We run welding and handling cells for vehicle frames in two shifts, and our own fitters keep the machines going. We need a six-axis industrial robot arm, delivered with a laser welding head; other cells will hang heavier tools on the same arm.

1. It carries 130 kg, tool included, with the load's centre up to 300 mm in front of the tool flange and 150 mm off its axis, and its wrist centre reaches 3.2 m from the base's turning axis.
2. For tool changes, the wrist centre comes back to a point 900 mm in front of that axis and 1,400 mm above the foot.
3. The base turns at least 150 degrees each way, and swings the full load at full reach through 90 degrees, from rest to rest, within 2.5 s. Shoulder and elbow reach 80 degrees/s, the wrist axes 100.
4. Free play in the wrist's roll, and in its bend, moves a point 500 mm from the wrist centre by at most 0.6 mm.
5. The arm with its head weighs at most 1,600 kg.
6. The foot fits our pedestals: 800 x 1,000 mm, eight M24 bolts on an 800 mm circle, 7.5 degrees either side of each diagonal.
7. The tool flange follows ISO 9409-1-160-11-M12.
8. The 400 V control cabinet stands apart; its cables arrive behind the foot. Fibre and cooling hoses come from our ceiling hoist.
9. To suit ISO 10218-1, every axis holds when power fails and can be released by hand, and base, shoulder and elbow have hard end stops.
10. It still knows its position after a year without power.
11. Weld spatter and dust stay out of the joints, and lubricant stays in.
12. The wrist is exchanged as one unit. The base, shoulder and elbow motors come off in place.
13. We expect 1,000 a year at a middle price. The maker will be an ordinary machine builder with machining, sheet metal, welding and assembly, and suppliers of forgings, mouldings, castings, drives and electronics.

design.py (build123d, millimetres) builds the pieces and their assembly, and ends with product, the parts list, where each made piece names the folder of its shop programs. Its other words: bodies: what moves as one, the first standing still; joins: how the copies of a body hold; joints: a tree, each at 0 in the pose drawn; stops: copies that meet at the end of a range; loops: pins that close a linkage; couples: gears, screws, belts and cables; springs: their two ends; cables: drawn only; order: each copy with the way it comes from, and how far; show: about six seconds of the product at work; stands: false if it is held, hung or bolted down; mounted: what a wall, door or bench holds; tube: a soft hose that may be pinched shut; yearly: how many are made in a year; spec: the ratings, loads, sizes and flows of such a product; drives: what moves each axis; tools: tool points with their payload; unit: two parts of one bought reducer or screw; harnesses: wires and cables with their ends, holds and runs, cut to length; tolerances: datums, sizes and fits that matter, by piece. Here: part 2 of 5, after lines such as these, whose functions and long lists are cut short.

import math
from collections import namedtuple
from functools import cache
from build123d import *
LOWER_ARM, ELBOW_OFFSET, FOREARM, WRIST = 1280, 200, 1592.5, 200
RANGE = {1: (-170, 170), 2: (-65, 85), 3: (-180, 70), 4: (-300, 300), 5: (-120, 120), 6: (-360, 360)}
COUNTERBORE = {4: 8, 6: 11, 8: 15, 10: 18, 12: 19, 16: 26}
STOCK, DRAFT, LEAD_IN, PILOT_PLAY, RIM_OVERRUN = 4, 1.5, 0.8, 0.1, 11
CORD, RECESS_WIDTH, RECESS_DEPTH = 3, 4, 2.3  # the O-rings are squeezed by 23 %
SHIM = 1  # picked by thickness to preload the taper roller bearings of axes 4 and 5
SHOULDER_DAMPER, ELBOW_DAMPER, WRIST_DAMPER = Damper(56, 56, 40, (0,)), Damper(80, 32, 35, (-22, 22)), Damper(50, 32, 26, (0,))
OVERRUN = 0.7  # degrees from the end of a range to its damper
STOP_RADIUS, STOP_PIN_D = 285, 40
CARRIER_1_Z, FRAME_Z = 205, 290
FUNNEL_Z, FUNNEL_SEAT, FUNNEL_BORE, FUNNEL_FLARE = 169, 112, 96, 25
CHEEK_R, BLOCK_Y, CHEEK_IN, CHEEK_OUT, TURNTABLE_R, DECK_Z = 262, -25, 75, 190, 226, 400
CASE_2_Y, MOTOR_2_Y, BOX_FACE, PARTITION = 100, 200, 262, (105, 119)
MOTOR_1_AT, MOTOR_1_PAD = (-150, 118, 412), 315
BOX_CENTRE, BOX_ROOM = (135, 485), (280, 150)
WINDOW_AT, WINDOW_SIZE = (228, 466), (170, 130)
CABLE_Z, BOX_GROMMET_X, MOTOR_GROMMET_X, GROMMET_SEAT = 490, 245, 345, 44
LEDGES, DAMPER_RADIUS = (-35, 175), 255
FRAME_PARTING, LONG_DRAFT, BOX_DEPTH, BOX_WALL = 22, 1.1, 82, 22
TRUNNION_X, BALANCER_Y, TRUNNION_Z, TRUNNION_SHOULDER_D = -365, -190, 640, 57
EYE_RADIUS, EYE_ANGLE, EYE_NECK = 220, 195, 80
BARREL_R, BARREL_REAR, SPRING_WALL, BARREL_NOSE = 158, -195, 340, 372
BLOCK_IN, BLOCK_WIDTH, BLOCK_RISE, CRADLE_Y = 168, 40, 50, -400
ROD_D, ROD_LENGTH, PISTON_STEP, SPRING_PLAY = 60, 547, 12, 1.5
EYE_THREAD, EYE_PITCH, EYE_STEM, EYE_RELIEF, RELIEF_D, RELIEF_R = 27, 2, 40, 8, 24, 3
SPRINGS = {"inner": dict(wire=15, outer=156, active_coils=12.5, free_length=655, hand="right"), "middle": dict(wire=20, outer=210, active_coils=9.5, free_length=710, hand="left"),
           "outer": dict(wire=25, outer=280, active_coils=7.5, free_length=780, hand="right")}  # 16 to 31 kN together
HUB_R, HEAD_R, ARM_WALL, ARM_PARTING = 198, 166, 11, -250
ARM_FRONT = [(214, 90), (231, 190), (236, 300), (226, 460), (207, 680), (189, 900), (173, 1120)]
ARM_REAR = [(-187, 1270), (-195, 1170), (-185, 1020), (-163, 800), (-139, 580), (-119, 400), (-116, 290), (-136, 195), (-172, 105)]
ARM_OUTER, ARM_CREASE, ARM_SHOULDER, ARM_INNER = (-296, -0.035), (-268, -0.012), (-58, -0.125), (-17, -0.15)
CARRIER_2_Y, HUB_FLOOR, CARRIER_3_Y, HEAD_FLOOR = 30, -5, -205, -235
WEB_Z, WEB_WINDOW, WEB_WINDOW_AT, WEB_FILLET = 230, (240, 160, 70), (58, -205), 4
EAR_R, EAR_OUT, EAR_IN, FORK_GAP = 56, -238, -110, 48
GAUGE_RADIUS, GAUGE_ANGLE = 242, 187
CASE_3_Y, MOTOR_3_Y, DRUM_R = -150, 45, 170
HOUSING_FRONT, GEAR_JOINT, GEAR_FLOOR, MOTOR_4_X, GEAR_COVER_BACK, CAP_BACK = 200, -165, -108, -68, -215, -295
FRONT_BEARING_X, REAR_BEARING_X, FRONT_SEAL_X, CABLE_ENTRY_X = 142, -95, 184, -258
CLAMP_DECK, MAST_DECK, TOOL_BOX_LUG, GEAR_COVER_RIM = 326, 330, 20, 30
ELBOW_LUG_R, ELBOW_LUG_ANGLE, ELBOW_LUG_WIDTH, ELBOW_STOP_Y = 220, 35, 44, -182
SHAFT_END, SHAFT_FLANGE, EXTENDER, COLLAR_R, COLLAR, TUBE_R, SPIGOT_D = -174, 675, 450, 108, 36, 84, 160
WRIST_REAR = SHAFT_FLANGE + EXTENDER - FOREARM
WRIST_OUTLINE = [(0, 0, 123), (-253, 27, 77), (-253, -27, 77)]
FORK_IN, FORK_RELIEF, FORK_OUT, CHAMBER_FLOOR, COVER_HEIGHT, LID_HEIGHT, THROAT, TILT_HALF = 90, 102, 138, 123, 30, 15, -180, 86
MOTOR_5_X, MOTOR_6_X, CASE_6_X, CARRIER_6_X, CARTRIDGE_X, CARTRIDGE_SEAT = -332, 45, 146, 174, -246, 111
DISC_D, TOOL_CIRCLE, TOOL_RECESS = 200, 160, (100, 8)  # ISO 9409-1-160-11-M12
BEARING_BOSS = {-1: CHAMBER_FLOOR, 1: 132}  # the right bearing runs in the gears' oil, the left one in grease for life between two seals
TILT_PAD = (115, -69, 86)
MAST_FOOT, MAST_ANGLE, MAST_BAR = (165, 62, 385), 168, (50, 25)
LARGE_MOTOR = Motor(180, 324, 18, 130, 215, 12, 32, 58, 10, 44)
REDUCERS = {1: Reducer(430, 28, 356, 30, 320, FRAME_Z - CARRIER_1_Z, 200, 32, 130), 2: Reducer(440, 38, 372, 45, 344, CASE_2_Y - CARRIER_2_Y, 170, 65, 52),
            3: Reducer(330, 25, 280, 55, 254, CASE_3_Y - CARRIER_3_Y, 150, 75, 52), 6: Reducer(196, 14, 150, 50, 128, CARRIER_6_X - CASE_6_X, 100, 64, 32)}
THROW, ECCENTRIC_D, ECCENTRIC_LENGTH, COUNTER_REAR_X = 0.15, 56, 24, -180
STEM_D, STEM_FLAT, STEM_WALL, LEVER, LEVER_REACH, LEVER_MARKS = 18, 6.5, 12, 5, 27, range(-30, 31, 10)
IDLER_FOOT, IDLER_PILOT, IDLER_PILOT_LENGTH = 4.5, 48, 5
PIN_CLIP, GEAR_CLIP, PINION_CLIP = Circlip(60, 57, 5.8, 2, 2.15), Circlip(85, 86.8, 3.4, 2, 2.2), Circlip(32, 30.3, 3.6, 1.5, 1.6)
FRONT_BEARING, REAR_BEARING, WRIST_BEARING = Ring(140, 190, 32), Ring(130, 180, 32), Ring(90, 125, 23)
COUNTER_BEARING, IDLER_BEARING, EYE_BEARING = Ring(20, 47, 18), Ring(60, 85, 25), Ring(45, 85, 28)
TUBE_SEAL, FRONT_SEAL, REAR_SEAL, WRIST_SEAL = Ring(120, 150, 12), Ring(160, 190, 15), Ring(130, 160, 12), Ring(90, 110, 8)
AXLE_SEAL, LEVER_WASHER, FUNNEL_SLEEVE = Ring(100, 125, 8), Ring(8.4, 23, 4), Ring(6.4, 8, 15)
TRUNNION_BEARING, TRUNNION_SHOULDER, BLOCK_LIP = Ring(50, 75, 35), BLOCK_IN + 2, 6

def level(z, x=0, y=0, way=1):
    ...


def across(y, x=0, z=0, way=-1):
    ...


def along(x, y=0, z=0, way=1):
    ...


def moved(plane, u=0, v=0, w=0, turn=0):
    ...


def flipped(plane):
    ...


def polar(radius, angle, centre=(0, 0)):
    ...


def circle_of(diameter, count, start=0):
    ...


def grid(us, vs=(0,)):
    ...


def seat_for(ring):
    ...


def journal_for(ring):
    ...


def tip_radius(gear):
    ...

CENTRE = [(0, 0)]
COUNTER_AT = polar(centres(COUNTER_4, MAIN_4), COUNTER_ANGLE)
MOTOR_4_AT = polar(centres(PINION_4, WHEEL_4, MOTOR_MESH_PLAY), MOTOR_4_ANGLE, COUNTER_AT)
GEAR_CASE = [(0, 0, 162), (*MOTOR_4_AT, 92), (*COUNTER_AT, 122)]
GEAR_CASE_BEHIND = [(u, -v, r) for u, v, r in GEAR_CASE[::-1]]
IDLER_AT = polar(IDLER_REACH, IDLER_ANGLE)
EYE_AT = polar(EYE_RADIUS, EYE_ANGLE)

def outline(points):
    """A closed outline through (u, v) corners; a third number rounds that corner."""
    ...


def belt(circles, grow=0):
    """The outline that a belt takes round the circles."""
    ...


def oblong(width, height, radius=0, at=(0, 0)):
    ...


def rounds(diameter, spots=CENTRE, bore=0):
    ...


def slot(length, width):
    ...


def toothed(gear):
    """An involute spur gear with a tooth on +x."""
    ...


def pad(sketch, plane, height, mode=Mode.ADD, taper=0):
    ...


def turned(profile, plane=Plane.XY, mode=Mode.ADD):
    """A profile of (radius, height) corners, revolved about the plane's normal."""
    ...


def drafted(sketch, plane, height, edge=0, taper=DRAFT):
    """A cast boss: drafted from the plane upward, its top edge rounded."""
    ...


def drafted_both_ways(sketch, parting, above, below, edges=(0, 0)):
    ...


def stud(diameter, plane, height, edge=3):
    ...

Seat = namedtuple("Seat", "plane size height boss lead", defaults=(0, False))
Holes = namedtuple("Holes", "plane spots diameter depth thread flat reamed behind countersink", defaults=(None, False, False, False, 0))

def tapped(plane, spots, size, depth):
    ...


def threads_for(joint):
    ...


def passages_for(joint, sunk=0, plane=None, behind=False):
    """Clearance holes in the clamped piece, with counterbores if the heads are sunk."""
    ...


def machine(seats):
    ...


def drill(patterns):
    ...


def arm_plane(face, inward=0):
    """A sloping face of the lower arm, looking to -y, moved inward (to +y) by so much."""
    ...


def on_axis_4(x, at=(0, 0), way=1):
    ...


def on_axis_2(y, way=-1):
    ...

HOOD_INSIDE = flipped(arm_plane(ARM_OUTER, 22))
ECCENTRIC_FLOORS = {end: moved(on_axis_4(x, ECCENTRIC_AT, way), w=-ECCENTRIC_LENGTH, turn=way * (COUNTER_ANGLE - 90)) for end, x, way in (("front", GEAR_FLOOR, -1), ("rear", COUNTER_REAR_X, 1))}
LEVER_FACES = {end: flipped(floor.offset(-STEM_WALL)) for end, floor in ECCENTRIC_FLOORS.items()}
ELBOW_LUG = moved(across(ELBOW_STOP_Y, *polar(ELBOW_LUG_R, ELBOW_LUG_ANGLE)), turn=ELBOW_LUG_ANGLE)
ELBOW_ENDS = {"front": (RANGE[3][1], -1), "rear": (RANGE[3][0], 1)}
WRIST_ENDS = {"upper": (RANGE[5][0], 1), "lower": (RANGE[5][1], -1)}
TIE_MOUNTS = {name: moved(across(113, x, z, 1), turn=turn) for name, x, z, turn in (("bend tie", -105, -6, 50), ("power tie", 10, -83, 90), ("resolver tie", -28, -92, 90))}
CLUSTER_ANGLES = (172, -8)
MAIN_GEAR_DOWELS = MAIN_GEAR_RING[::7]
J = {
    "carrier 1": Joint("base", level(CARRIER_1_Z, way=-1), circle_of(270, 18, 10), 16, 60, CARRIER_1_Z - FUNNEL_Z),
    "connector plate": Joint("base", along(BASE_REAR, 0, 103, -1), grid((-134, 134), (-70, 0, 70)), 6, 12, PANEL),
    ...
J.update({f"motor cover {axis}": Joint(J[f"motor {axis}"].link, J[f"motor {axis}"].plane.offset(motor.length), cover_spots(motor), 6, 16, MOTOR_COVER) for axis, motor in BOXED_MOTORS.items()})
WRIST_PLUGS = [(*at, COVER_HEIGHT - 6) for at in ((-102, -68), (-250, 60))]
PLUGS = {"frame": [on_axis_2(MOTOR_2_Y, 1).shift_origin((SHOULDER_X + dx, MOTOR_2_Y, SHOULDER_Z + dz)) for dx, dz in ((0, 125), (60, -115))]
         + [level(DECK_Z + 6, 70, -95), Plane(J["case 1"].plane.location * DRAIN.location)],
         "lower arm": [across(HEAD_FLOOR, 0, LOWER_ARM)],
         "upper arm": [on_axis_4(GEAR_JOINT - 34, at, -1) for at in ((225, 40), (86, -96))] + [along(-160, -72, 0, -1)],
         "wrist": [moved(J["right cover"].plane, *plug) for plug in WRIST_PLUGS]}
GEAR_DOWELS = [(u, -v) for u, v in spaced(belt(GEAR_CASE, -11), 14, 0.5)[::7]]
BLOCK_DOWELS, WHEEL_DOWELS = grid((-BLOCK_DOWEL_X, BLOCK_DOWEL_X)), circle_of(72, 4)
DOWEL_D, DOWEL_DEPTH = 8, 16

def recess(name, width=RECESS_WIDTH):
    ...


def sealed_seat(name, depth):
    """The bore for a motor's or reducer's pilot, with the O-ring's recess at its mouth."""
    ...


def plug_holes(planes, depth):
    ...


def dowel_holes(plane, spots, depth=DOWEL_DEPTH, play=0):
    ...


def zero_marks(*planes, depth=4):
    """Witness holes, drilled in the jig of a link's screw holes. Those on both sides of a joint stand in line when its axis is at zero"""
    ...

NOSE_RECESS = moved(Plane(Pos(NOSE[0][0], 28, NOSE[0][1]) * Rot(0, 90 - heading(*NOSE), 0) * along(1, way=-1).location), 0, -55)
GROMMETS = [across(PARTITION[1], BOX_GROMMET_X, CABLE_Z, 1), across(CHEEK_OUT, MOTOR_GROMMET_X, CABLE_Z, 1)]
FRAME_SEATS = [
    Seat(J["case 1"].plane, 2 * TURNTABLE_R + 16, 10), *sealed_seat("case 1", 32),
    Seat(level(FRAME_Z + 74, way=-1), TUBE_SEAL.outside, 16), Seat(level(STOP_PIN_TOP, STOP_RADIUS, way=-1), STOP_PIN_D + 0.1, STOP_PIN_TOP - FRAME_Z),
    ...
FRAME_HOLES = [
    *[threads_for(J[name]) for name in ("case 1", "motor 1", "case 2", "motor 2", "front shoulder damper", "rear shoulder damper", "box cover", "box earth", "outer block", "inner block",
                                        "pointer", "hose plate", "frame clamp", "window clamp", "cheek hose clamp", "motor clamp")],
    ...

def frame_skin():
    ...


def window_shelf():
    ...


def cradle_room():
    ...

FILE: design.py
@cache
def cheek_room():
    side = outline([(-22, 315, 10), (300, 315, 36), (403, 390, 75), (497, 568, 12), (470, 590), (150, 590), (110, 720, 8), (48, 720, 8), (36, 635), (-22, 468)])
    with BuildPart() as room:
        add(drafted_both_ways(side, across(FRAME_PARTING), FRAME_PARTING + 10, CHEEK_OUT - 14 - FRAME_PARTING))
        pad(rounds(482), on_axis_2(CHEEK_OUT), 220, Mode.SUBTRACT)
        pad(rounds(2 * TURNTABLE_R - 4), level(FRAME_Z), DECK_Z + 1 - FRAME_Z, Mode.SUBTRACT)
        pad(belt([(0, 0, 36), (0, -20, 38)]), level(FRAME_Z, STOP_RADIUS), 90, Mode.SUBTRACT)
        pad(oblong(104, 112, 12), NOSE_RECESS, 39, Mode.SUBTRACT)
        pad(oblong(BOX_ROOM[0] + 58, 360, 24, (BOX_CENTRE[0] - 15, 576)), across(CHEEK_OUT), CHEEK_OUT - PARTITION[0], Mode.SUBTRACT)
        pad(outline([(-60, DECK_Z + 1), (60, DECK_Z + 1), (60, 600), (-60, 600)]), across(PARTITION[0]), PARTITION[0] + 10)
        pad(oblong(40, 200, 0, (-74, 100)), level(DECK_Z), 20, Mode.SUBTRACT)
        pad(oblong(70, 40, 8), J["frame clamp"].plane, -50, Mode.SUBTRACT)
        pad(slot(*WINDOW_SIZE), across(0, *WINDOW_AT), 26)
        add(window_shelf(), mode=Mode.SUBTRACT)
        turned([(0, 100), (64, 100), (70, 112), (70, 215, 60), (0, 215)], level(FRAME_Z))
        for plane in GROMMETS:
            pad(rounds(GROMMET_SEAT), plane.offset(30), -48)
    return room.part


def turntable_room():
    with BuildPart() as room:
        turned([(0, -20), (174, -20), (174, 28), (152, 28), (152, 70, 10), (116, 88, 10), (90, 88, 6), (90, 60), (64, 60), (64, 100), (0, 100)], level(FRAME_Z))
    return room.part


def motor_1_room():
    with BuildPart() as room:
        pad(rounds(LARGE_MOTOR.pilot - 8), J["motor 1"].plane.offset(20), -32)
        pad(rounds(LARGE_MOTOR.pilot + 2), J["motor 1"].plane.offset(-12), -72)
        pad(belt([(*MOTOR_1_AT[:2], 36), (-100, 79, 37)]), level(336), 22)
    return room.part


def shoulder_room():
    with BuildPart() as room:
        turned([(0, -20), (182, -20), (182, 43), (168, 43), (168, 64, 10), (90, 64), (90, 68), (61, 68), (61, 140), (0, 140)], on_axis_2(CASE_2_Y, 1))
    return room.part


@cache
def frame_casting():
    with BuildPart() as casting:
        add(frame_skin())
        for room in (cradle_room, cheek_room, turntable_room, motor_1_room, shoulder_room):
            add(room(), mode=Mode.SUBTRACT)
    return casting.part


def make_frame():
    with BuildPart() as frame:
        add(frame_casting())
        machine(FRAME_SEATS)
        drill(FRAME_HOLES)
    return frame.part


ARM_BOSSES = grid((-98, 58), (780,)) + grid((-100, 58), (1095,))
ARM_PADS = grid((-64, 28), (1112,))
EAR_BORE = Seat(across(BALANCER_Y + EYE_BEARING.width / 2, *EYE_AT), 56, 70)
LOWER_ARM_SEATS = [
    Seat(across(CARRIER_2_Y + 5, way=1), 2 * HUB_R + 10, 10), Seat(across(CARRIER_2_Y, way=1), REDUCERS[2].carrier_d, 5, lead=True),
    Seat(across(CARRIER_3_Y + 5, 0, LOWER_ARM, 1), 340, 8), Seat(across(CARRIER_3_Y, 0, LOWER_ARM, 1), REDUCERS[3].carrier_d, 5, lead=True),
    recess("oil way", CORD), EAR_BORE, Seat(across(BALANCER_Y + 40, *EYE_AT), EYE_BEARING.bore, 26)]
LOWER_ARM_HOLES = [
    *passages_for(J["carrier 2"], 4, behind=True), *passages_for(J["carrier 3"], 4, behind=True), *plug_holes(PLUGS["lower arm"], 44),
    *[threads_for(J[name]) for name in ("pivot", "arm damper", "front elbow damper", "rear elbow damper", "hub clamp", "head clamp", "hub hose clamp", "head hose clamp")],
    tapped(arm_plane(ARM_OUTER).offset(10), ARM_BOSSES, 10, 13), tapped(arm_plane(ARM_OUTER).offset(7), [(u, v + dv) for u, v in ARM_PADS for dv in (-18, 6)], 10, 11),
    *zero_marks(across(BLOCK_Y - 6, *polar(GAUGE_RADIUS, GAUGE_ANGLE), way=1), depth=22), *zero_marks(along(HEAD_R - 4, -224, LOWER_ARM))]


def arm_section(face, inset, inward=0):
    """The lower arm's side outline, drawn in by inset, on one of its sloping faces."""
    runs = [[polar(HUB_R, a) for a in range(200, 341, 20)], [(HUB_R, 0), *ARM_FRONT, (HEAD_R, LOWER_ARM)],
            [polar(HEAD_R, a, (0, LOWER_ARM)) for a in range(20, 141, 20)], [*ARM_REAR, (-HUB_R, 0)]]
    points = [Vector(p) for run in runs for p in run]
    laid, ways = [], []
    for k, point in enumerate(points):
        before, after = (points[i % len(points)] - point for i in (k - 1, k + 1))
        way = (after / after.length ** 2 - before / before.length ** 2).normalized()
        x, z = point.X - inset * way.Y, point.Y + inset * way.X
        laid.append(Vector(x, face[0] + inward + face[1] * z, z))
        ways.append(Vector(way.X, face[1] * way.Y, way.Y))
    ends = [sum(map(len, runs[:k])) for k in range(len(runs) + 1)]
    return [Edge.make_spline((laid * 2)[a:b + 1], [ways[a], (ways * 2)[b]], scale=False) for a, b in zip(ends, ends[1:])]


def arm_body(wall=0):
    """The chamfered box section, ruled from its outer to its inner face; with a wall, the room inside it."""
    rims = [arm_section(ARM_OUTER, 58 + wall / 3, wall), arm_section(ARM_CREASE, 1.5 + wall, wall / 2), *[arm_section((ARM_PARTING, 0), 0)] * (not wall),
            arm_section(ARM_SHOULDER, 5 + wall, -wall / 3), arm_section(ARM_INNER, 32 + wall / 2, -wall)]
    sides = [Face.make_surface_from_curves(a, b) for near, far in zip(rims, rims[1:]) for a, b in zip(near, far)]
    return Solid(Shell([Face(Wire(rims[0])), *sides, Face(Wire(rims[-1]))])).fix()


def elbow_sweep(wall=0):
    """The part of the head's inner face that is set back for the elbow's lug and dampers, about axis 3."""
    front, rear = (polar(340, ELBOW_LUG_ANGLE - limit + side * 19, (0, -wall)) for limit, side in ELBOW_ENDS.values())
    return outline([(0, -wall), front, (front[0], 240), (rear[0], 240), rear])


def elbow_ledge(limit, side):
    """The cast block behind an elbow damper, whose drafted flank is the damper's seat."""
    sunk, thickness, lean = 30, 32, math.radians(DRAFT)
    foot = Plane(Pos(0, 0, LOWER_ARM) * Rot(0, limit - side * OVERRUN, 0) * flipped(ELBOW_LUG).offset(-sunk).location)
    flank = ELBOW_LUG_WIDTH / 2 + ELBOW_DAMPER.height / math.cos(lean) - sunk * math.tan(lean)
    return drafted(oblong(ELBOW_DAMPER.width + 8, thickness, 5, (0, -side * (flank + thickness / 2))), foot, sunk + ELBOW_DAMPER.length / 2, 2)


@cache
def lower_arm_skin():
    with BuildPart() as skin:
        add(arm_body())
        fillet([e for e in skin.edges() if e.length > 200 and e.center().Y < ARM_PARTING - 1], 20)
        turned([(0, -130), (HUB_R - 3, -130), (HUB_R - 7, CARRIER_2_Y + 5 + STOCK), (0, CARRIER_2_Y + 5 + STOCK)], across(0, way=1))
        turned([(0, 5 + STOCK), (176, 5 + STOCK), (180, 60), (0, 60)], across(CARRIER_3_Y, 0, LOWER_ARM, 1), Mode.SUBTRACT)
        for angle, limit, side in zip(LEDGES, RANGE[2][::-1], (1, -1)):  # lugs that meet the shoulder dampers
            lug = moved(across(-110, way=1), turn=-angle - limit - side * OVERRUN)
            pad(oblong(126, 36, 8, (222, -side * (SHOULDER_DAMPER.height + 18))), lug, 144)
        add(drafted(elbow_sweep(), across(ELBOW_STOP_Y + 32, 0, LOWER_ARM), 49), mode=Mode.SUBTRACT)
        turned([(0, -40), (HEAD_R - 9, -40), (HEAD_R - 12, 5 + STOCK), (0, 5 + STOCK)], across(CARRIER_3_Y, 0, LOWER_ARM, 1))
        for limit, side in ELBOW_ENDS.values():
            add(elbow_ledge(limit, side))
        pad(belt([(*polar(GAUGE_RADIUS, GAUGE_ANGLE), 13), (*polar(170, GAUGE_ANGLE), 26)]), across(BLOCK_Y - 6), 18)  # tab of the zero mark
        for spot in ARM_BOSSES:
            add(stud(28, moved(arm_plane(ARM_OUTER), *spot, -8), 18))
        for spot in ARM_PADS:
            add(drafted(slot(96, 36), moved(arm_plane(ARM_OUTER), *spot, -5, turn=90), 12, 3, taper=5))
        pad(oblong(64, 64, 10), J["arm damper"].plane, -40)
        add(drafted(outline([(-196, 20), (-150, 20), (-150, 112), (-190, 112, 5)]), across(-60), 130, 4))  # calibration lug
    return skin.part


@cache
def lower_arm_ears():
    with BuildPart() as ears:
        pad(belt([(*EYE_AT, EAR_R), (*polar(150, EYE_ANGLE), 46)]), across(EAR_IN), EAR_IN - EAR_OUT)
        fillet(ears.edges().group_by(Axis.Y)[0] + ears.edges().group_by(Axis.Y)[-1], 6)
        pad(rounds(84, [polar(146, EYE_ANGLE)]), across(0), 10 - EAR_IN)
        pad(oblong(160, 200, 0, (240, 0)), moved(across(BALANCER_Y + FORK_GAP / 2), turn=EYE_ANGLE), FORK_GAP, Mode.SUBTRACT)
        pad(rounds(53, [EYE_AT]), across(BALANCER_Y + FORK_GAP / 2), 12)
    return ears.part


def head_scoop():
    """The bay in the edge of the head's opening, where the cables leave."""
    return drafted(rounds(206), across(-262, -10, LOWER_ARM + 4), 130)


def cluster_pad(mid):
    """The fan-shaped pad under one cluster of the elbow's screws."""
    return belt([(*polar(radius, mid + angle), 14) for radius, angle in ((72, -9), (114, -21), (117, -8), (117, 8), (114, 21), (72, 9))])


def arm_web():
    """The cross web behind the hub's mouth, which keeps the open box square when the arm is twisted; the cables pass through its window"""
    with BuildPart() as web:
        pad(oblong(600, 800) - oblong(*WEB_WINDOW, WEB_WINDOW_AT), level(WEB_Z - ARM_WALL / 2), ARM_WALL)
        fillet([e for face in web.faces().filter_by(Plane.XY) for e in face.inner_wires()[0].edges()], WEB_FILLET)
    return web.part


@cache
def lower_arm_rooms():
    with BuildPart() as rooms:
        add(arm_body(ARM_WALL))
        add(arm_web(), mode=Mode.SUBTRACT)
        fillet([e for face in rooms.faces().filter_by(Plane.XY) for e in face.outer_wire().edges()], WEB_FILLET)
        pad(rounds(392), across(HEAD_FLOOR - 2, 0, LOWER_ARM, 1), 90, Mode.SUBTRACT)
        for mid in CLUSTER_ANGLES:
            pad(cluster_pad(mid), across(HEAD_FLOOR, 0, LOWER_ARM), 4, Mode.SUBTRACT)
        pad(elbow_sweep(50), across(ELBOW_STOP_Y - 17 - ARM_WALL, 0, LOWER_ARM), -70, Mode.SUBTRACT)
        pad(rounds(2 * HUB_R), across(HUB_FLOOR - 4, way=1), 60, Mode.SUBTRACT)
        turned([(0, 0), (174, 0, 5), (178, 200), (0, 200)], across(HUB_FLOOR - 2))
        mouth = Plane(Rot(0, 12, 0) * along(-400).location)
        pad(outline([(-400, 192), (-282, 182, 45), (-205, 75, 150), (-138, 0, 120), (-120, -320), (-400, -320)]), mouth, 800)
        pad(outline([(-420, 1190), (-332, 1204, 25), (-268, 1315, 70), (-262, 1520), (-420, 1520)]), along(-300), 600)
        add(head_scoop())
        for x, z in ((60, 300), (-10, 1020)):
            pad(oblong(124, 44, 8), moved(HOOD_INSIDE, x, -z), -15, Mode.SUBTRACT)
            pad(slot(130, 80), across(-240, x, z), -260)  # hand holes
    return rooms.part


@cache
def lower_arm_casting():
    with BuildPart() as casting:
        add(lower_arm_skin())
        add(lower_arm_rooms(), mode=Mode.SUBTRACT)
        add(lower_arm_ears())
    return casting.part


def make_lower_arm():
    with BuildPart() as arm:
        add(lower_arm_casting())
        machine(LOWER_ARM_SEATS)
        drill(LOWER_ARM_HOLES)
    return arm.part


def eccentric_seats(end, face_d):
    return [Seat(ECCENTRIC_FLOORS[end], ECCENTRIC_D, ECCENTRIC_LENGTH, lead=True), recess(f"{end} eccentric"), Seat(LEVER_FACES[end], face_d, 4)]


def eccentric_holes(end):
    """The way for a bush's stem, and the marks that its lever is read by."""
    return [Holes(ECCENTRIC_FLOORS[end], CENTRE, STEM_D + 0.5, STEM_WALL + 7), Holes(LEVER_FACES[end], [polar(LEVER_REACH + 2, 180 + angle) for angle in LEVER_MARKS], 2.5, 4)]


ARM_HOUSING_SEATS = [
    Seat(J["gear cover"].plane, GEAR_CASE_BEHIND, 12),
    Seat(on_axis_4(GEAR_FLOOR, way=-1), 204, 8), Seat(on_axis_4(REAR_BEARING_X + REAR_BEARING.width, way=-1), seat_for(REAR_BEARING), 45, lead=True),
    Seat(on_axis_4(GEAR_FLOOR, COUNTER_AT, -1), 82, 8), *eccentric_seats("front", 30),
    Seat(on_axis_4(HOUSING_FRONT), 290, 12), Seat(on_axis_4(FRONT_BEARING_X), seat_for(FRONT_BEARING), HOUSING_FRONT - FRONT_BEARING_X, lead=True),
    Seat(J["motor 4"].plane, (146, 146), 8), *sealed_seat("motor 4", 8),
    Seat(J["case 3"].plane, 2 * DRUM_R + 8, 20), *sealed_seat("case 3", 57),
    Seat(J["motor 3"].plane, (186, 186), 8), *sealed_seat("motor 3", 14)]
ARM_HOUSING_HOLES = [
    *[threads_for(J[name]) for name in ("case 3", "motor 3", "motor 4", "gear cover", "mast foot", "tool box", "elbow clamp", "elbow hose clamp")],
    *plug_holes(PLUGS["upper arm"][2:], 40), *eccentric_holes("front"), *zero_marks(along(DRUM_R, CASE_3_Y + 8), across(-118.5, HOUSING_FRONT - 8, ELBOW_OFFSET))]
ARM_HOUSING_DOWELS = dowel_holes(J["gear cover"].plane, GEAR_DOWELS)


def elbow_lug():
    """The stop lug of axis 3, which reaches from the drum over the reducer's flange."""
    root, tip, half = -125, ELBOW_DAMPER.length / 2 - 2, ELBOW_DAMPER.width / 2
    face = ELBOW_STOP_Y - CASE_3_Y - 2
    with BuildPart() as lug:
        pad(outline([(-90, root), (-60, root), (half, -30, 20), (half, tip, 4), (-half, tip, 4), (-half, face, 4), (-90, face)]), across(40), 80)
        add(drafted(oblong(240, ELBOW_LUG_WIDTH - 2 * root * math.tan(math.radians(DRAFT))), level(root), tip - root), mode=Mode.INTERSECT)
    return ELBOW_LUG * lug.part


@cache
def arm_housing_skin():
    with BuildPart() as skin:
        add(drafted(belt(GEAR_CASE), on_axis_4(GEAR_JOINT - STOCK), 78, 24))
        turned([(0, -100), (140, -100), (116, -55, 60), (110, 120, 80), (120, 150, 30), (118, HOUSING_FRONT + STOCK), (0, HOUSING_FRONT + STOCK)], moved(on_axis_4(0), turn=-90))
        turned([(0, -STOCK), (DRUM_R, -STOCK), (DRUM_R - 1, 42, 8), (156, 50, 10), (152, 105, 70), (122, 180, 12), (0, 180)], moved(across(CASE_3_Y, way=1), turn=-90))
        add(drafted(oblong(186, 186, 20), J["motor 3"].plane.offset(-50), 50 + STOCK))
        pad(oblong(188, 188, 10), across(MOTOR_3_Y + STOCK), -60, Mode.SUBTRACT)
        pad(oblong(138, 138, 18), J["motor 4"].plane.offset(STOCK), -45)
        with BuildPart(mode=Mode.PRIVATE) as web:
            pad(outline([(-100, 190), (-112, 0), (120, -45, 40), (186, 105, 60), (186, 190)]), across(MOTOR_3_Y - TOOL_BOX_LUG), 105)
            fillet(web.edges().group_by(Axis.Y)[0], 16)
        add(web.part)
        add(stud(36, PLUGS["upper arm"][2].offset(-16), 19))
        add(drafted(oblong(150, 56, 12), level(285, 15), CLAMP_DECK - 285, 4))
        add(drafted(oblong(68, 96, 12), level(285, MAST_FOOT[0] - 2), MAST_DECK - 285, 4))
        add(drafted(outline([(88, 69), (88, -61), (241, -42, 14), (241, 92, 14)]), J["motor 3"].plane.offset(-TOOL_BOX_LUG), TOOL_BOX_LUG))  # lug of the tool box
        add(drafted(belt([(*COUNTER_AT, 40), (50, 115, 30)]), on_axis_4(-95), 21, 6))  # closes the seat of the counter bearing
        add(stud(28, LEVER_FACES["front"].offset(-4), 7, 1))
        for angle in (62, 105, 150):  # ribs from the gear case to the barrel
            pad(outline([(-95, 105), (-30, 105), (-88, 152, 8), (-95, 152)]), Plane(Pos(0, 0, ELBOW_OFFSET) * Rot(angle - 90, 0, 0) * across(7).location), 14)
        add(elbow_lug())
    return skin.part


@cache
def arm_housing_rooms():
    with BuildPart() as rooms:
        turned([(0, -30), (136, -30), (136, 53), (132, 53), (132, 105, 30), (108, 156, 12), (61, 156), (61, 220), (0, 220)], across(CASE_3_Y, way=1))
        pad(outline([(90, -25, 15), (125, -5, 10), (170, 110), (60, 110)]), across(10), 76)
        pad(rounds(218), on_axis_4(-150), 340, Mode.SUBTRACT)
        pad(belt(GEAR_CASE, -8), on_axis_4(-150), 58, Mode.SUBTRACT)
        turned([(0, -30), (136, -30), (136, 53), (80, 53), (80, 80), (0, 80)], across(CASE_3_Y, way=1))
        add(drafted(belt(GEAR_CASE, -21), on_axis_4(GEAR_JOINT - 20), 79, 8, taper=1))
        pad(rounds(196), on_axis_4(GEAR_FLOOR - 3), 10, Mode.SUBTRACT)
        pad(rounds(64, [COUNTER_AT]), on_axis_4(GEAR_FLOOR - 3), 10, Mode.SUBTRACT)
        turned([(0, -120), (84, -120), (84, -50), (96, -35), (96, FRONT_BEARING_X - 34), (88, FRONT_BEARING_X - 12), (88, 230), (0, 230)], on_axis_4(0))
        pad(rounds(40, [MOTOR_4_AT]), on_axis_4(-120), 70)
    return rooms.part


def make_arm_housing():
    with BuildPart() as housing:
        add(arm_housing_skin())
        add(arm_housing_rooms(), mode=Mode.SUBTRACT)
        machine(ARM_HOUSING_SEATS)
        drill(ARM_HOUSING_HOLES + ARM_HOUSING_DOWELS)
    return housing.part


GEAR_COVER_SEATS = [
    Seat(on_axis_4(GEAR_JOINT), GEAR_CASE, 8), Seat(on_axis_4(COUNTER_REAR_X, COUNTER_AT), 88, 8),
    *eccentric_seats("rear", 84),
    Seat(J["cable cap"].plane, 212, 8), Seat(J["cable cap"].plane.offset(-14), REAR_SEAL.outside, 14, lead=True), Seat(J["rear clamp"].plane, (80, 50), 8)]
GEAR_COVER_HOLES = [*passages_for(J["gear cover"], 22), threads_for(J["cable cap"]), threads_for(J["rear clamp"]), *plug_holes(PLUGS["upper arm"][:2], 28),
                    *eccentric_holes("rear")]
GEAR_COVER_DOWELS = dowel_holes(J["gear cover"].plane.offset(GEAR_COVER_RIM), GEAR_DOWELS, GEAR_COVER_RIM + DOWEL_DEPTH)


@cache
def gear_cover_casting():
    face = J["gear cover"].plane.offset(-3)
    with BuildPart() as casting:
        add(drafted(belt(GEAR_CASE_BEHIND), face, GEAR_COVER_RIM + 3, 12))
        add(stud(204, face.offset(20), GEAR_JOINT - GEAR_COVER_BACK - 14))
        add(stud(78, on_axis_4(GEAR_JOINT - 20, COUNTER_AT, -1), 34, 6))
        add(drafted(oblong(60, 36, 8), J["rear clamp"].plane.offset(-52), 55))
        for plug in PLUGS["upper arm"][:2]:
            add(stud(36, plug.offset(-10), 12))
        add(drafted(belt(GEAR_CASE_BEHIND, -21), face, 23, 5, taper=2), mode=Mode.SUBTRACT)
        add(stud(76, on_axis_4(GEAR_JOINT - 24, COUNTER_AT), 12, 2))
        add(stud(ECCENTRIC_D - 8, on_axis_4(COUNTER_REAR_X + 4, COUNTER_AT, -1), ECCENTRIC_LENGTH + 1, 4), mode=Mode.SUBTRACT)
        turned([(0, 10), (73, 10), (70, 60), (0, 60)], face, Mode.SUBTRACT)
    return casting.part


def make_gear_cover():
    with BuildPart() as cover:
        add(gear_cover_casting())
        machine(GEAR_COVER_SEATS)
        drill(GEAR_COVER_HOLES + GEAR_COVER_DOWELS)
    return cover.part


CABLE_CAP_SEATS = [Seat(level(0, way=-1), 220, 8)]
CABLE_CAP_HOLES = passages_for(J["cable cap"], 0, Plane.XY)


def cable_cap_mouth():
    with BuildPart() as mouth:
        loft([moved(level(z), turn=8) * oblong(length, width, 8, (82, 0)) for z, length, width in ((-4, 60, 76), (62, 54, 60))])
    return mouth.part


@cache
def cable_cap_casting():
    height = GEAR_COVER_BACK - CAP_BACK
    with BuildPart() as casting:
        turned([(78, -3), (102, -3), (101, 7, 3), (84, 7, 2), (78, height, 36), (0, height), (0, height - 5), (73, height - 5, 31)])
        add(cable_cap_mouth(), mode=Mode.SUBTRACT)
    return casting.part


def make_cable_cap():
    with BuildPart() as cap:
        add(cable_cap_casting())
        machine(CABLE_CAP_SEATS)
        drill(CABLE_CAP_HOLES)
    return cap.part


GEAR_SEAT_D = 120
FRONT_SHOULDER = FRONT_BEARING_X + FRONT_BEARING.width

# Diameter, start, end, and the (drop, length) of the cone that leads each into its gear, bearing or seal
JOURNALS = [(GEAR_SEAT_D, SHAFT_END, REAR_BEARING_X + 2, (LEAD_IN, 2)), (journal_for(REAR_BEARING), REAR_BEARING_X + 2, -50, (1, 3)),
            (journal_for(FRONT_BEARING), FRONT_BEARING_X - 20, FRONT_SHOULDER, (6, 18)), (FRONT_SEAL.bore, FRONT_SHOULDER, HOUSING_FRONT + 4, (3.5, 9))]
TUBE_SHAFT_SEATS = [
    Seat(along(SHAFT_END, way=-1), 132, 10), Seat(along(SHAFT_FLANGE), 2 * COLLAR_R + 10, 12), Seat(along(SHAFT_FLANGE - 5), SPIGOT_D, 5, lead=True),
    *[Seat(along(end, way=-1), shoulder, 6, diameter + 6.5) for (diameter, _, end, _), shoulder in zip(JOURNALS[2:], (168, 210))],
    *[Seat(along(end, way=-1), diameter + (7 if end > 0 else 20), end - start, diameter, cone) for diameter, start, end, cone in JOURNALS]]
TUBE_SHAFT_HOLES = [*[threads_for(J[name]) for name in ("main gear", "extender", "tube plate")], *dowel_holes(along(SHAFT_END, way=-1), MAIN_GEAR_DOWELS),
                    *zero_marks(across(-101, HOUSING_FRONT + 10))]


@cache
def tube_shaft_skin():
    with BuildPart() as skin:
        turned([(0, SHAFT_END - 6), (63, SHAFT_END - 6), (63, -95), (68, -91), (68, -54), (63.5, -50), (63.5, FRONT_BEARING_X - 20), (73, FRONT_BEARING_X - 10),
                (73, FRONT_SHOULDER - 5), (83, FRONT_SHOULDER - 2), (83, 200), (101, 201), (101, 216, 6),
                (92, 265, 200), (TUBE_R - 1, 350, 400), (TUBE_R - 2, SHAFT_FLANGE - 46, 12), (COLLAR_R, SHAFT_FLANGE - 40, 5), (COLLAR_R, SHAFT_FLANGE + 6), (0, SHAFT_FLANGE + 6)], along(0))
        add(drafted(oblong(76, 56, 8), J["tube plate"].plane.offset(-14), 14, 2, taper=4))
    return skin.part


@cache
def tube_shaft_rooms():
    with BuildPart() as rooms:
        turned([(0, SHAFT_END - 70), (41, SHAFT_END - 70), (41, -90), (50, -50), (50, 190), (69, 330), (69, SHAFT_FLANGE + 70), (0, SHAFT_FLANGE + 70)], along(0))
        pad(slot(110, 50), across(-40, 418), 70)  # hose slot
    return rooms.part


def make_tube_shaft():
    with BuildPart() as shaft:
        add(tube_shaft_skin())
        add(tube_shaft_rooms(), mode=Mode.SUBTRACT)
        machine(TUBE_SHAFT_SEATS)
        drill(TUBE_SHAFT_HOLES)
    return shaft.part


EXTENDER_ENDS = [along(SHAFT_FLANGE, way=-1), along(SHAFT_FLANGE + EXTENDER)]
EXTENDER_SEATS = [seat for end in EXTENDER_ENDS for seat in (Seat(end.offset(4), 250, 10), Seat(end, 250, 4, SPIGOT_D - PILOT_PLAY, True))]
EXTENDER_HOLES = [*passages_for(J["extender"], 4, behind=True), *passages_for(J["wrist"], 4, behind=True), threads_for(J["rear conduit clamp"]), threads_for(J["front conduit clamp"])]


@cache
def extender_skin():
    half = [(0, -10), (COLLAR_R + 1, -10), (COLLAR_R + 1, COLLAR + 1, 3), (TUBE_R, COLLAR + 3, 4)]
    with BuildPart() as skin:
        turned(half + [(p[0], EXTENDER - p[1], *p[2:]) for p in half[::-1]], along(SHAFT_FLANGE))
        for name in ("rear conduit clamp", "front conduit clamp"):
            add(drafted(oblong(78, COLLAR - 2, 5), J[name].plane.offset(-14), 14))
        for side in (-1, 1):  # stiffening beads, and flats between them
            add(drafted(oblong(EXTENDER - 190, 60, 10), level(side * (TUBE_R - 8), SHAFT_FLANGE + EXTENDER / 2, 0, side), 9, 2, taper=5))
            turned([(0, 75), (9, 75, 8), (9, EXTENDER - 75, 8), (0, EXTENDER - 75)], along(SHAFT_FLANGE, side * (TUBE_R - 7)))
    return skin.part


@cache
def extender_rooms():
    with BuildPart() as rooms:
        middle = EXTENDER / 2
        turned([(0, -80), (73, -80), (73, middle - 20), (64, middle - 8), (64, middle + 8), (73, middle + 20), (73, EXTENDER + 80), (0, EXTENDER + 80)], along(SHAFT_FLANGE))
    return rooms.part


def make_extender():
    with BuildPart() as extender:
        add(extender_skin())
        add(extender_rooms(), mode=Mode.SUBTRACT)
        machine(EXTENDER_SEATS)
        drill(EXTENDER_HOLES)
    return extender.part


WRIST_HOUSING_SEATS = [
    Seat(along(WRIST_REAR, way=-1), 240, 12), Seat(along(WRIST_REAR + 5, way=-1), SPIGOT_D, 5, lead=True),
    Seat(J["motor 5"].plane, 140, 8), *sealed_seat("motor 5", 8),
    *[seat for way in (-1, 1) for seat in (
        Seat(across(way * FORK_OUT, way=way), WRIST_OUTLINE, 8), Seat(across(way * BEARING_BOSS[way], way=way), 150, 6),
        Seat(across(way * (CHAMBER_FLOOR - WRIST_BEARING.width), way=way), seat_for(WRIST_BEARING), BEARING_BOSS[way] - CHAMBER_FLOOR + WRIST_BEARING.width, lead=True),
        Seat(across(way * (FORK_IN - 2), way=way), WRIST_SEAL.outside, 12))],
    Seat(J["idler"].plane, 86, 6), Seat(J["idler"].plane.offset(-IDLER_PILOT_LENGTH - 0.3), IDLER_PILOT, IDLER_PILOT_LENGTH + 0.3),
    Seat(J["cartridge"].plane, 134, 16), Seat(J["cartridge"].plane.offset(-22), 106, 22, lead=True)]
# Drains of the motor's room and of the room under the lid, for what comes down the open forearm
WRIST_DRAINS = [*[Holes(level(way * 106, MOTOR_5_X - 14, 0, way), CENTRE, 6, 24) for way in (-1, 1)],
                *[Holes(Plane(Rot(0, angle, 0) * along(124, FORK_RELIEF + 12).location), CENTRE, 6, 24) for angle in (-80, 0, 80)]]
WRIST_HOUSING_HOLES = [*WRIST_DRAINS, threads_for(J["wrist"]._replace(plane=along(WRIST_REAR, way=-1))),
                       Holes(across(-FORK_RELIEF - 8, CARTRIDGE_X), grid((0,), (-78, 78)), 8, 30),  # oil ways to the room of the cartridge
                       *[threads_for(J[name]) for name in ("motor 5", "cartridge", "idler", "right cover", "left cover", "wrist clamp", *TIE_MOUNTS, "upper wrist damper", "lower wrist damper")],
                       *zero_marks(along(123.5, -FORK_RELIEF - 8))]


@cache
def wrist_housing_skin():
    with BuildPart() as skin:
        for way in (-1, 1):
            add(drafted(belt(WRIST_OUTLINE, 2.6), across(0, way=way), FORK_OUT + 3, taper=1.1))
        turned([(0, -6), (COLLAR_R + 2, -3), (COLLAR_R + 2, 75, 100), (98, 170), (0, 170)], moved(along(WRIST_REAR), turn=90))
        loft([along(x) * outline([corner for s in (1, -1) for corner in ((s * y, -s * z, radius), (s * y, s * z, radius), (0, s * (z + y / 35)))])
              for x, y, z, radius in ((-430, 95, 83, 78), (-375, 115, 94, 72), (-320, 128, 98, 58), (-250, 133, 99, 38))])
    return skin.part


@cache
def wrist_housing_rooms():
    with BuildPart() as gap:
        pad(outline([(THROAT, -70, 25), (THROAT - 62, -150), (170, -150), (170, 150), (THROAT - 62, 150), (THROAT, 70, 25)]), across(FORK_RELIEF), 2 * FORK_RELIEF)
        for way in (-1, 1):
            loft([across(way * y) * belt([(0, 0, 72), (-200, 0, 48)], grow) for y, grow in ((FORK_IN, 0), (FORK_RELIEF + 1, 9))], mode=Mode.SUBTRACT)
        low, high = (J["upper wrist damper"].plane.from_local_coords((side * (WRIST_DAMPER.width / 2 + 2), 0)) for side in (-1, 1))
        nose = [(low.X, low.Z), (high.X, high.Z), (THROAT - 5, high.Z)]  # carries the dampers of axis 5
        pad(outline(nose + [(x, -z) for x, z in nose[::-1]]), across(TILT_PAD[1] + WRIST_DAMPER.length / 2 + 1), 55, Mode.SUBTRACT)
        pad(outline([(THROAT - 42, -120), (THROAT - 28, -120), (THROAT + 9, -72, 25), (THROAT + 9, 72, 25), (THROAT - 28, 120), (THROAT - 42, 120)]), across(34), 68, Mode.SUBTRACT)
        pad(oblong(46, 54, 6, (0, 64)) + oblong(46, 54, 6, (0, -64)), along(THROAT - 1), 20)  # pockets in the throat's rib
    with BuildPart() as rooms:
        for way in (-1, 1):
            pad(belt(WRIST_OUTLINE, -18), across(way * (FORK_RELIEF + 8), way=way), 63)
            pad(rounds(146), across(way * FORK_IN, way=way), BEARING_BOSS[way] + 3 - FORK_IN, Mode.SUBTRACT)
        pad(rounds(78), across(-FORK_IN, *IDLER_AT), CHAMBER_FLOOR + 3 - FORK_IN, Mode.SUBTRACT)
        pad(rounds(144), across(-FORK_IN, CARTRIDGE_X), CARTRIDGE_SEAT + 3 - FORK_IN, Mode.SUBTRACT)
        pad(oblong(78, 140, 20, (-250, 0)), across(58, way=1), 54)
        for name in ("wrist clamp", *TIE_MOUNTS):
            pad(oblong(48, 28, 5), J[name].plane, -30, Mode.SUBTRACT)
        pad(rounds(138), across(-CARTRIDGE_SEAT - 3, CARTRIDGE_X), 59)
        add(gap.part)
        pad(rounds(WRIST_SEAL.outside - 8), across(FORK_OUT), 2 * FORK_OUT)
        pad(oblong(114, 176, 30), across(42, CARTRIDGE_X - 2), 128)
        turned([(0, 80), (54, 80), (54, 90), (49, 90), (49, 130), (0, 130)], across(0, CARTRIDGE_X))
        turned([(0, -60), (76, -60), (76, 38), (92, 48, 6), (90, MOTOR_5_X - WRIST_REAR - 3, 8), (36, MOTOR_5_X - WRIST_REAR - 3), (36, 200), (0, 200)], along(WRIST_REAR))
        pad(outline([(-400, 53), (-335, 53), (-290, 78), (-235, 112), (-235, 130), (-300, 130), (-312, 108), (-400, 78)]), level(-32), 64)  # cable way to the left cover
    return rooms.part


def make_wrist_housing():
    with BuildPart() as housing:
        add(wrist_housing_skin())
        add(wrist_housing_rooms(), mode=Mode.SUBTRACT)
        machine(WRIST_HOUSING_SEATS)
        drill(WRIST_HOUSING_HOLES)
    return housing.part


TILT_PILOT = 50
TILT_HOUSING_SEATS = [
    *[seat for way in (-1, 1) for seat in (Seat(across(way * TILT_HALF, 25, 0, way), (190, 140), 14), Seat(across(way * 62, way=way), TILT_PILOT, TILT_HALF - 62, lead=True))],
    Seat(J["case 6"].plane, 210, 10), *sealed_seat("case 6", 52),
    Seat(J["motor 6"].plane, (106, 106), 8), *sealed_seat("motor 6", 8)]
TILT_HOUSING_HOLES = [threads_for(J[name]) for name in ("case 6", "motor 6", "wheel 5", "axle")] + dowel_holes(J["wheel 5"].plane, WHEEL_DOWELS) + zero_marks(across(-98, CASE_6_X - 12))


@cache
def tilt_housing_skin():
    with BuildPart() as skin:
        turned([(0, -70), (98, -70), (98, CASE_6_X + 6), (0, CASE_6_X + 6)], along(0))
        pad(belt([(0, 0, 58), (150, 0, 132)]), across(110), 220, Mode.INTERSECT)
        for _, side in WRIST_ENDS.values():  # pads that meet the dampers
            add(drafted(oblong(WRIST_DAMPER.width + 6, WRIST_DAMPER.length + 2, 6), level(side * 30, *TILT_PAD[:2], side), TILT_PAD[2] - 30, 2))
    return skin.part


@cache
def tilt_housing_rooms():
    with BuildPart() as rooms:
        pad(oblong(160, 130, 8, (MOTOR_6_X - 83, 0)), level(-110), 220)
        turned([(0, 30), (36, 30), (36, 79), (53, 79), (53, 97), (71, 97), (71, 200), (0, 200)], along(0))
    return rooms.part


def make_tilt_housing():
    with BuildPart() as housing:
        add(tilt_housing_skin())
        add(tilt_housing_rooms(), mode=Mode.SUBTRACT)
        machine(TILT_HOUSING_SEATS)
        drill(TILT_HOUSING_HOLES)
    return housing.part


WRIST_COVER_SEATS = [Seat(level(0, way=-1), WRIST_OUTLINE, 8)]
WRIST_COVER_HOLES = [*passages_for(J["right cover"], COVER_HEIGHT - 6, Plane.XY), *plug_holes([moved(Plane.XY, *plug) for plug in WRIST_PLUGS], 26)]
WRIST_LID_HOLES = passages_for(J["left cover"], LID_HEIGHT - 6, Plane.XY)


@cache
def wrist_cover_casting():
    with BuildPart() as casting:
        add(drafted(belt(WRIST_OUTLINE), level(-3), COVER_HEIGHT + 3, 21))
        turned([(0, -1.5), (66, -1.5), (72, 0.5), (0, 0.5)], level(COVER_HEIGHT), Mode.SUBTRACT)
        add(drafted(belt(WRIST_OUTLINE, -18), level(-3), COVER_HEIGHT - 5, 4, taper=2), mode=Mode.SUBTRACT)
        add(drafted(belt([(*IDLER_AT, 58), (CARTRIDGE_X, 0, 24)]), level(COVER_HEIGHT - 12), 6, 2, taper=2), mode=Mode.SUBTRACT)  # clears the circlips
        for x, y, _ in WRIST_PLUGS:
            add(stud(30, level(COVER_HEIGHT - 4, x, y, -1), 14, 2))
    return casting.part


def make_wrist_cover():
    with BuildPart() as cover:
        add(wrist_cover_casting())
        machine(WRIST_COVER_SEATS)
        drill(WRIST_COVER_HOLES)
    return cover.part


@cache
def wrist_lid_casting():
    with BuildPart() as casting:
        add(drafted(belt(WRIST_OUTLINE), level(-3), LID_HEIGHT + 3, 13))
        add(drafted(belt(WRIST_OUTLINE, -18), level(-3), LID_HEIGHT - 4, 4, taper=2), mode=Mode.SUBTRACT)
        add(drafted(rounds(150), level(LID_HEIGHT - 11), 6.5, 2, taper=2), mode=Mode.SUBTRACT)  # room for the leads' bend over the axle
    return casting.part


def make_wrist_lid():
    with BuildPart() as lid:
        add(wrist_lid_casting())
        machine(WRIST_COVER_SEATS)
        drill(WRIST_LID_HOLES)
    return lid.part


SLEEVE_PILOT = 96
BALANCER_SEATS = [
    Seat(J["lid"].plane, 390, 14), Seat(J["sleeve"].plane, 170, 10), Seat(along(SPRING_WALL - 2), SLEEVE_PILOT, BARREL_NOSE - SPRING_WALL + 2, lead=True),
    *[seat for way in (-1, 1) for seat in (Seat(across(way * (BLOCK_IN + 38), way=way), 90, 10), Seat(across(way * TRUNNION_SHOULDER, way=way), 110, 36, journal_for(TRUNNION_BEARING), True),
                                           Seat(across(way * (TRUNNION_SHOULDER - 3), way=way), 110, 3, TRUNNION_SHOULDER_D))]]
BALANCER_HOLES = [threads_for(J["lid"]), threads_for(J["sleeve"])]


def spring_bore(which):
    """The radius of the collar or step that centres a spring from inside."""
    return SPRINGS[which]["outer"] / 2 - SPRINGS[which]["wire"] - SPRING_PLAY


@cache
def balancer_skin():
    with BuildPart() as skin:
        turned([(0, BARREL_REAR - 7), (186, BARREL_REAR - 7), (186, -158, 10), (BARREL_R + 2, -145, 12), (BARREL_R, 350, 26), (128, 354, 4), (124, 364, 6), (98, 366, 4),
                (74, BARREL_NOSE + 5), (0, BARREL_NOSE + 5)], moved(along(0), turn=90))
        for way in (-1, 1):
            turned([(0, 135), (62, 135), (44, BLOCK_IN + 2), (30, BLOCK_IN + 4), (29, BLOCK_IN + 41), (0, BLOCK_IN + 42)], across(0, way=way))
    return skin.part


@cache
def balancer_rooms():
    with BuildPart() as rooms:
        turned([(0, BARREL_REAR - 90), (145, BARREL_REAR - 90), (145, SPRING_WALL, 5), (44, SPRING_WALL), (44, BARREL_NOSE + 70), (0, BARREL_NOSE + 70)], along(0))
        for inside, outside in ((SLEEVE_PILOT / 2 + 2, spring_bore("inner")), (SPRINGS["middle"]["outer"] / 2 + SPRING_PLAY, spring_bore("outer"))):  # collars that centre the three springs
            turned([(inside, 0), (outside, 0), (outside - 0.5, PISTON_STEP, 2), (inside + 0.5, PISTON_STEP, 2)], along(SPRING_WALL, way=-1), Mode.SUBTRACT)
    return rooms.part


def make_balancer_housing():
    with BuildPart() as housing:
        add(balancer_skin())
        add(balancer_rooms(), mode=Mode.SUBTRACT)
        machine(BALANCER_SEATS)
        drill(BALANCER_HOLES)
    return housing.part


BLOCK_SEATS = [Seat(level(-BLOCK_RISE, way=-1), (180, 70), 8), Seat(across(BLOCK_WIDTH / 2, way=1), (180, 130), 8),
               Seat(across(-BLOCK_WIDTH / 2), (180, 130), 8), Seat(across(BLOCK_WIDTH / 2 - BLOCK_LIP), seat_for(TRUNNION_BEARING), BLOCK_WIDTH - BLOCK_LIP, lead=True),
               Seat(across(BLOCK_WIDTH / 2 + 1), TRUNNION_BEARING.outside - 7, BLOCK_LIP + 1)]
BLOCK_HOLES = [*passages_for(J["outer block"], 8, level(-BLOCK_RISE)), Holes(level(-BLOCK_RISE, way=-1), BLOCK_DOWELS, 12.02, 14, reamed=True)]  # a slip fit on the frame's dowels


@cache
def trunnion_block_casting():
    foot = -BLOCK_RISE - STOCK
    with BuildPart() as casting:
        add(drafted(outline([(-76, foot), (76, foot), (76, -19, 5), (47, -19, 3), (47, 47, 45), (-47, 47, 45), (-47, -19, 3), (-76, -19, 5)]), across(BLOCK_WIDTH / 2 + 2.5), BLOCK_WIDTH + 5))
        turned([(0, -24), (31, -24), (32.5, 24), (0, 24)], across(0), Mode.SUBTRACT)
    return casting.part


def make_trunnion_block():
    with BuildPart() as block:
        add(trunnion_block_casting())
        machine(BLOCK_SEATS)
        drill(BLOCK_HOLES)
    return block.part


EYE_SEATS = [*[Seat(across(way * EYE_BEARING.width / 2, -34, way=way), (224, 130), 8) for way in (1, -1)],
             Seat(across(EYE_BEARING.width / 2 + 1), seat_for(EYE_BEARING), EYE_BEARING.width + 1, lead=True)]
EYE_STEM_PROFILE = [(RELIEF_D / 2, EYE_STEM), (EYE_THREAD / 2, EYE_STEM - 1.5), (EYE_THREAD / 2, RELIEF_R), (RELIEF_D / 2 + RELIEF_R + 1, 0)]


@cache
def rod_eye_casting():
    half, stem = EYE_BEARING.width / 2 + 2.5, EYE_NECK + EYE_STEM + 3
    with BuildPart() as casting:
        add(drafted(belt([(0, 0, 56), (-76, 20, 8), (-76, -20, 8)]), across(half), 2 * half))
        add(drafted(oblong(60, EYE_THREAD + 7, 3, (30 - stem, 0)), across(half), 2 * half))
        turned([(0, -18), (38.5, -18), (39.5, 18), (0, 18)], across(0), Mode.SUBTRACT)
    return casting.part


def make_rod_eye():
    with BuildPart() as eye:
        add(rod_eye_casting())
        machine(EYE_SEATS)
        turned([(0, EYE_STEM), *EYE_STEM_PROFILE, (50, 0), (50, EYE_STEM + 10), (0, EYE_STEM + 10)], along(-EYE_NECK, way=-1), Mode.SUBTRACT)
        turned([(RELIEF_D / 2, 0, RELIEF_R), (50, 0), (50, EYE_RELIEF), (RELIEF_D / 2, EYE_RELIEF, RELIEF_R)], along(-EYE_NECK, way=-1), Mode.SUBTRACT)
    return eye.part


# Turned pieces: profiles are (radius, height) about their own z.
def keyway(width, reach, start, length):
    pad(oblong(reach, width, 0, (reach / 2, 0)), level(start), length, Mode.SUBTRACT)


def clip_groove(clip, land, start):
    return [(land / 2, start), (clip.groove / 2, start), (clip.groove / 2, start + clip.slot), (land / 2, start + clip.slot)]


def beyond_flat(play=0):
    """What the flat takes off an eccentric bush's stem, on its thick side."""
    return oblong(STEM_D, STEM_D, 0, (-STEM_FLAT - play - STEM_D / 2, 0))


def cut_teeth(gear):
    with BuildSketch() as gaps:
        Circle(tip_radius(gear) + 2)
        add(toothed(gear), mode=Mode.SUBTRACT)
    pad(gaps.sketch, level(TEETH_START[gear]), gear.width, Mode.SUBTRACT)


WRIST_JOURNAL, COUNTER_JOURNAL = journal_for(WRIST_BEARING), journal_for(COUNTER_BEARING)
CABLE_TUBE = [(53, 0), (74.2, 0), (74.95, 0.8), (74.95, 6 - RECESS_DEPTH), (71, 6 - RECESS_DEPTH), (71, 5.9), (60, 5.9), (60, 167), (59, 170), (54, 170), (50, 160), (50, 5)]
# The funnel lines the base's hole up to the cable tube, and the harnesses glide on its flare
CABLE_FUNNEL = [(FUNNEL_BORE / 2 + 3, -29.5), (55, -29.5), (FUNNEL_SEAT / 2 - PILOT_PLAY, -28.5), (FUNNEL_SEAT / 2 - PILOT_PLAY, 0), (89, 0), (89, FUNNEL_FLARE - 2), (87, FUNNEL_FLARE),
                (FUNNEL_BORE / 2, FUNNEL_FLARE, FUNNEL_FLARE), (FUNNEL_BORE / 2, -20)]
FUNNEL_HOLES = [Holes(level(FUNNEL_FLARE), J["funnel"].spots, FUNNEL_SLEEVE.outside + 0.2, FUNNEL_FLARE + 3),  # steel sleeves in these take the screws' preload
                Holes(level(FUNNEL_FLARE), J["funnel"].spots, COUNTERBORE[6], FUNNEL_FLARE - FUNNEL_SLEEVE.width, flat=True)]
STOP_PIN = [(0, 0), (18, 0), (STOP_PIN_D / 2, 2), (STOP_PIN_D / 2, 153), (18, 155), (0, 155)]
ECCENTRIC_SEAT, ECCENTRIC_LIP, STEM_END = ECCENTRIC_D - 0.01, ECCENTRIC_LENGTH - COUNTER_BEARING.width, 1 - STEM_WALL - LEVER  # a push fit
ECCENTRIC_BUSH = [(0, STEM_END), (STEM_D / 2 - 0.5, STEM_END), (STEM_D / 2, STEM_END + LEAD_IN), (STEM_D / 2, 0), (ECCENTRIC_D / 2 - LEAD_IN, 0), (ECCENTRIC_SEAT / 2, LEAD_IN),
                  (ECCENTRIC_SEAT / 2, ECCENTRIC_LENGTH), (24, ECCENTRIC_LENGTH), (23.3, ECCENTRIC_LENGTH - 0.7), (23.3, ECCENTRIC_LIP), (20, ECCENTRIC_LIP), (20, ECCENTRIC_LIP - 2), (0, ECCENTRIC_LIP - 2)]
ECCENTRIC_HOLES = [tapped(level(STEM_END, way=-1), CENTRE, 8, 11)]
AXLE_BORE, AXLE_TOP, LINER_SEAT = 41, 47, 42
SEAL_CONE = [(AXLE_SEAL.bore / 2, AXLE_TOP - 3.5), (48, AXLE_TOP)]
AXLE = [(21, -5), (24.1, -5), (24.95, -4.2), (24.95, SHIM), (44.2, SHIM), (WRIST_JOURNAL / 2, SHIM + LEAD_IN), (WRIST_JOURNAL / 2, 37), (AXLE_SEAL.bore / 2, 37), *SEAL_CONE,
        (25, AXLE_TOP), (25, LINER_SEAT), (AXLE_BORE / 2 + LEAD_IN, LINER_SEAT), (AXLE_BORE / 2, LINER_SEAT - LEAD_IN), (AXLE_BORE / 2, -4.5)]
# The liner guards the leads of motor 6 in the axle, and seals on that motor's spout, which closes the room under the wrist lid
AXLE_LINER = [(18.4, -35), (19.6, -35), (20.2, -33), (20.2, 16), (AXLE_BORE / 2 + 0.04, 18), (AXLE_BORE / 2 + 0.04, LINER_SEAT),
              (24.5, LINER_SEAT), (24.5, AXLE_TOP), (23, AXLE_TOP), (20, 45), (18.2, 41), (17.4, 35), (17.4, -32.5)]
AXLE_HOLES = passages_for(J["axle"], AXLE_TOP - J["axle"].grip, Plane.XY)
IDLER_JOURNAL, IDLER_SPIGOT, PIN_GROOVE, IDLER_TOP = journal_for(IDLER_BEARING), IDLER_PILOT - 0.01, IDLER_FOOT + IDLER_BEARING.width, 36
# The spigot takes the idler's tooth forces, 45 kN at the peak torque
IDLER_PIN = [(0, -IDLER_PILOT_LENGTH), (23.5, -IDLER_PILOT_LENGTH), (IDLER_SPIGOT / 2, 0.5 - IDLER_PILOT_LENGTH), (IDLER_SPIGOT / 2, 0), (34.5, 0), (35, 0.5), (35, IDLER_FOOT), (IDLER_JOURNAL / 2, IDLER_FOOT),
             *clip_groove(PIN_CLIP, IDLER_JOURNAL, PIN_GROOVE), (IDLER_JOURNAL / 2, IDLER_TOP - LEAD_IN), (29.2, IDLER_TOP), (0, IDLER_TOP)]
IDLER_PIN_HOLES = passages_for(J["idler"]._replace(grip=J["idler"].grip + IDLER_PILOT_LENGTH), IDLER_TOP - J["idler"].grip, level(-IDLER_PILOT_LENGTH))
DISC_THICKNESS = WRIST - CARRIER_6_X
TURNING_DISC = [(0, 0), (64, 0), (64, -2.4), (64.6, -3), (99, -3), (DISC_D / 2, -2), (DISC_D / 2, DISC_THICKNESS - 1), (99, DISC_THICKNESS),
                (TOOL_RECESS[0] / 2 + 0.8, DISC_THICKNESS), (TOOL_RECESS[0] / 2, DISC_THICKNESS - 0.8), (TOOL_RECESS[0] / 2, DISC_THICKNESS - TOOL_RECESS[1]), (0, DISC_THICKNESS - TOOL_RECESS[1])]
TOOL_SPOTS = circle_of(TOOL_CIRCLE, 12, 90)
TURNING_DISC_HOLES = [*passages_for(J["disc"], 11, Plane.XY), tapped(level(DISC_THICKNESS), TOOL_SPOTS[1:], 12, 19),
                      Holes(level(DISC_THICKNESS), TOOL_SPOTS[:1], 12, 20, reamed=True)]
DISC_MARK = zero_marks(along(-DISC_D / 2, 0, 5, -1))
PISTON = [(0, -42), (136, -42), (138, -40), (138, -2 * PISTON_STEP),
          *[corner for k, which in enumerate(reversed(SPRINGS)) for corner in ((spring_bore(which) + 0.5, (k - 2) * PISTON_STEP), (spring_bore(which) - 0.5, (k - 1) * PISTON_STEP))],
          (30.8, PISTON_STEP), (30.05, PISTON_STEP - LEAD_IN), (30.05, 0), (0, 0)]
PISTON_HOLES = passages_for(J["piston"], 14, level(0, way=-1))
SLEEVE_FLANGE = 18
GUIDE_SLEEVE = [(33.3, -122), (40, -122), (42, -118), (42, -42), (47.95, -32), (47.95, 0), (69, 0), (69, SLEEVE_FLANGE - 2), (67, SLEEVE_FLANGE),
                (36.8, SLEEVE_FLANGE), (36, SLEEVE_FLANGE - 0.8), (36, 9), (32.5, 9), (32.5, -121.2)]
GUIDE_SLEEVE_HOLES = passages_for(J["sleeve"], 8, Plane.XY)
LID_CAP = [(0, 10), (48, 10), (54, 0), (74, 0), (74, 5), (73, 6), (58, 6), (51, 15), (0, 15)]
LID_CAP_HOLES = passages_for(J["lid cap"], 0, Plane.XY)
PIVOT_SHAFT = [(6.75, 0), (21.7, 0), (22.5, 2), (22.5, 52), (27.95, 52), (27.95, 84), (27, 85), (10, 85), (10, 70), (6.75, 70)]


def make_cable_tube():
    with BuildPart() as tube:
        turned(CABLE_TUBE)
    return tube.part


def make_cable_funnel():
    with BuildPart() as funnel:
        turned(CABLE_FUNNEL)
        drill(FUNNEL_HOLES)
    return funnel.part


def make_stop_pin():
    with BuildPart() as pin:
        turned(STOP_PIN)
    return pin.part
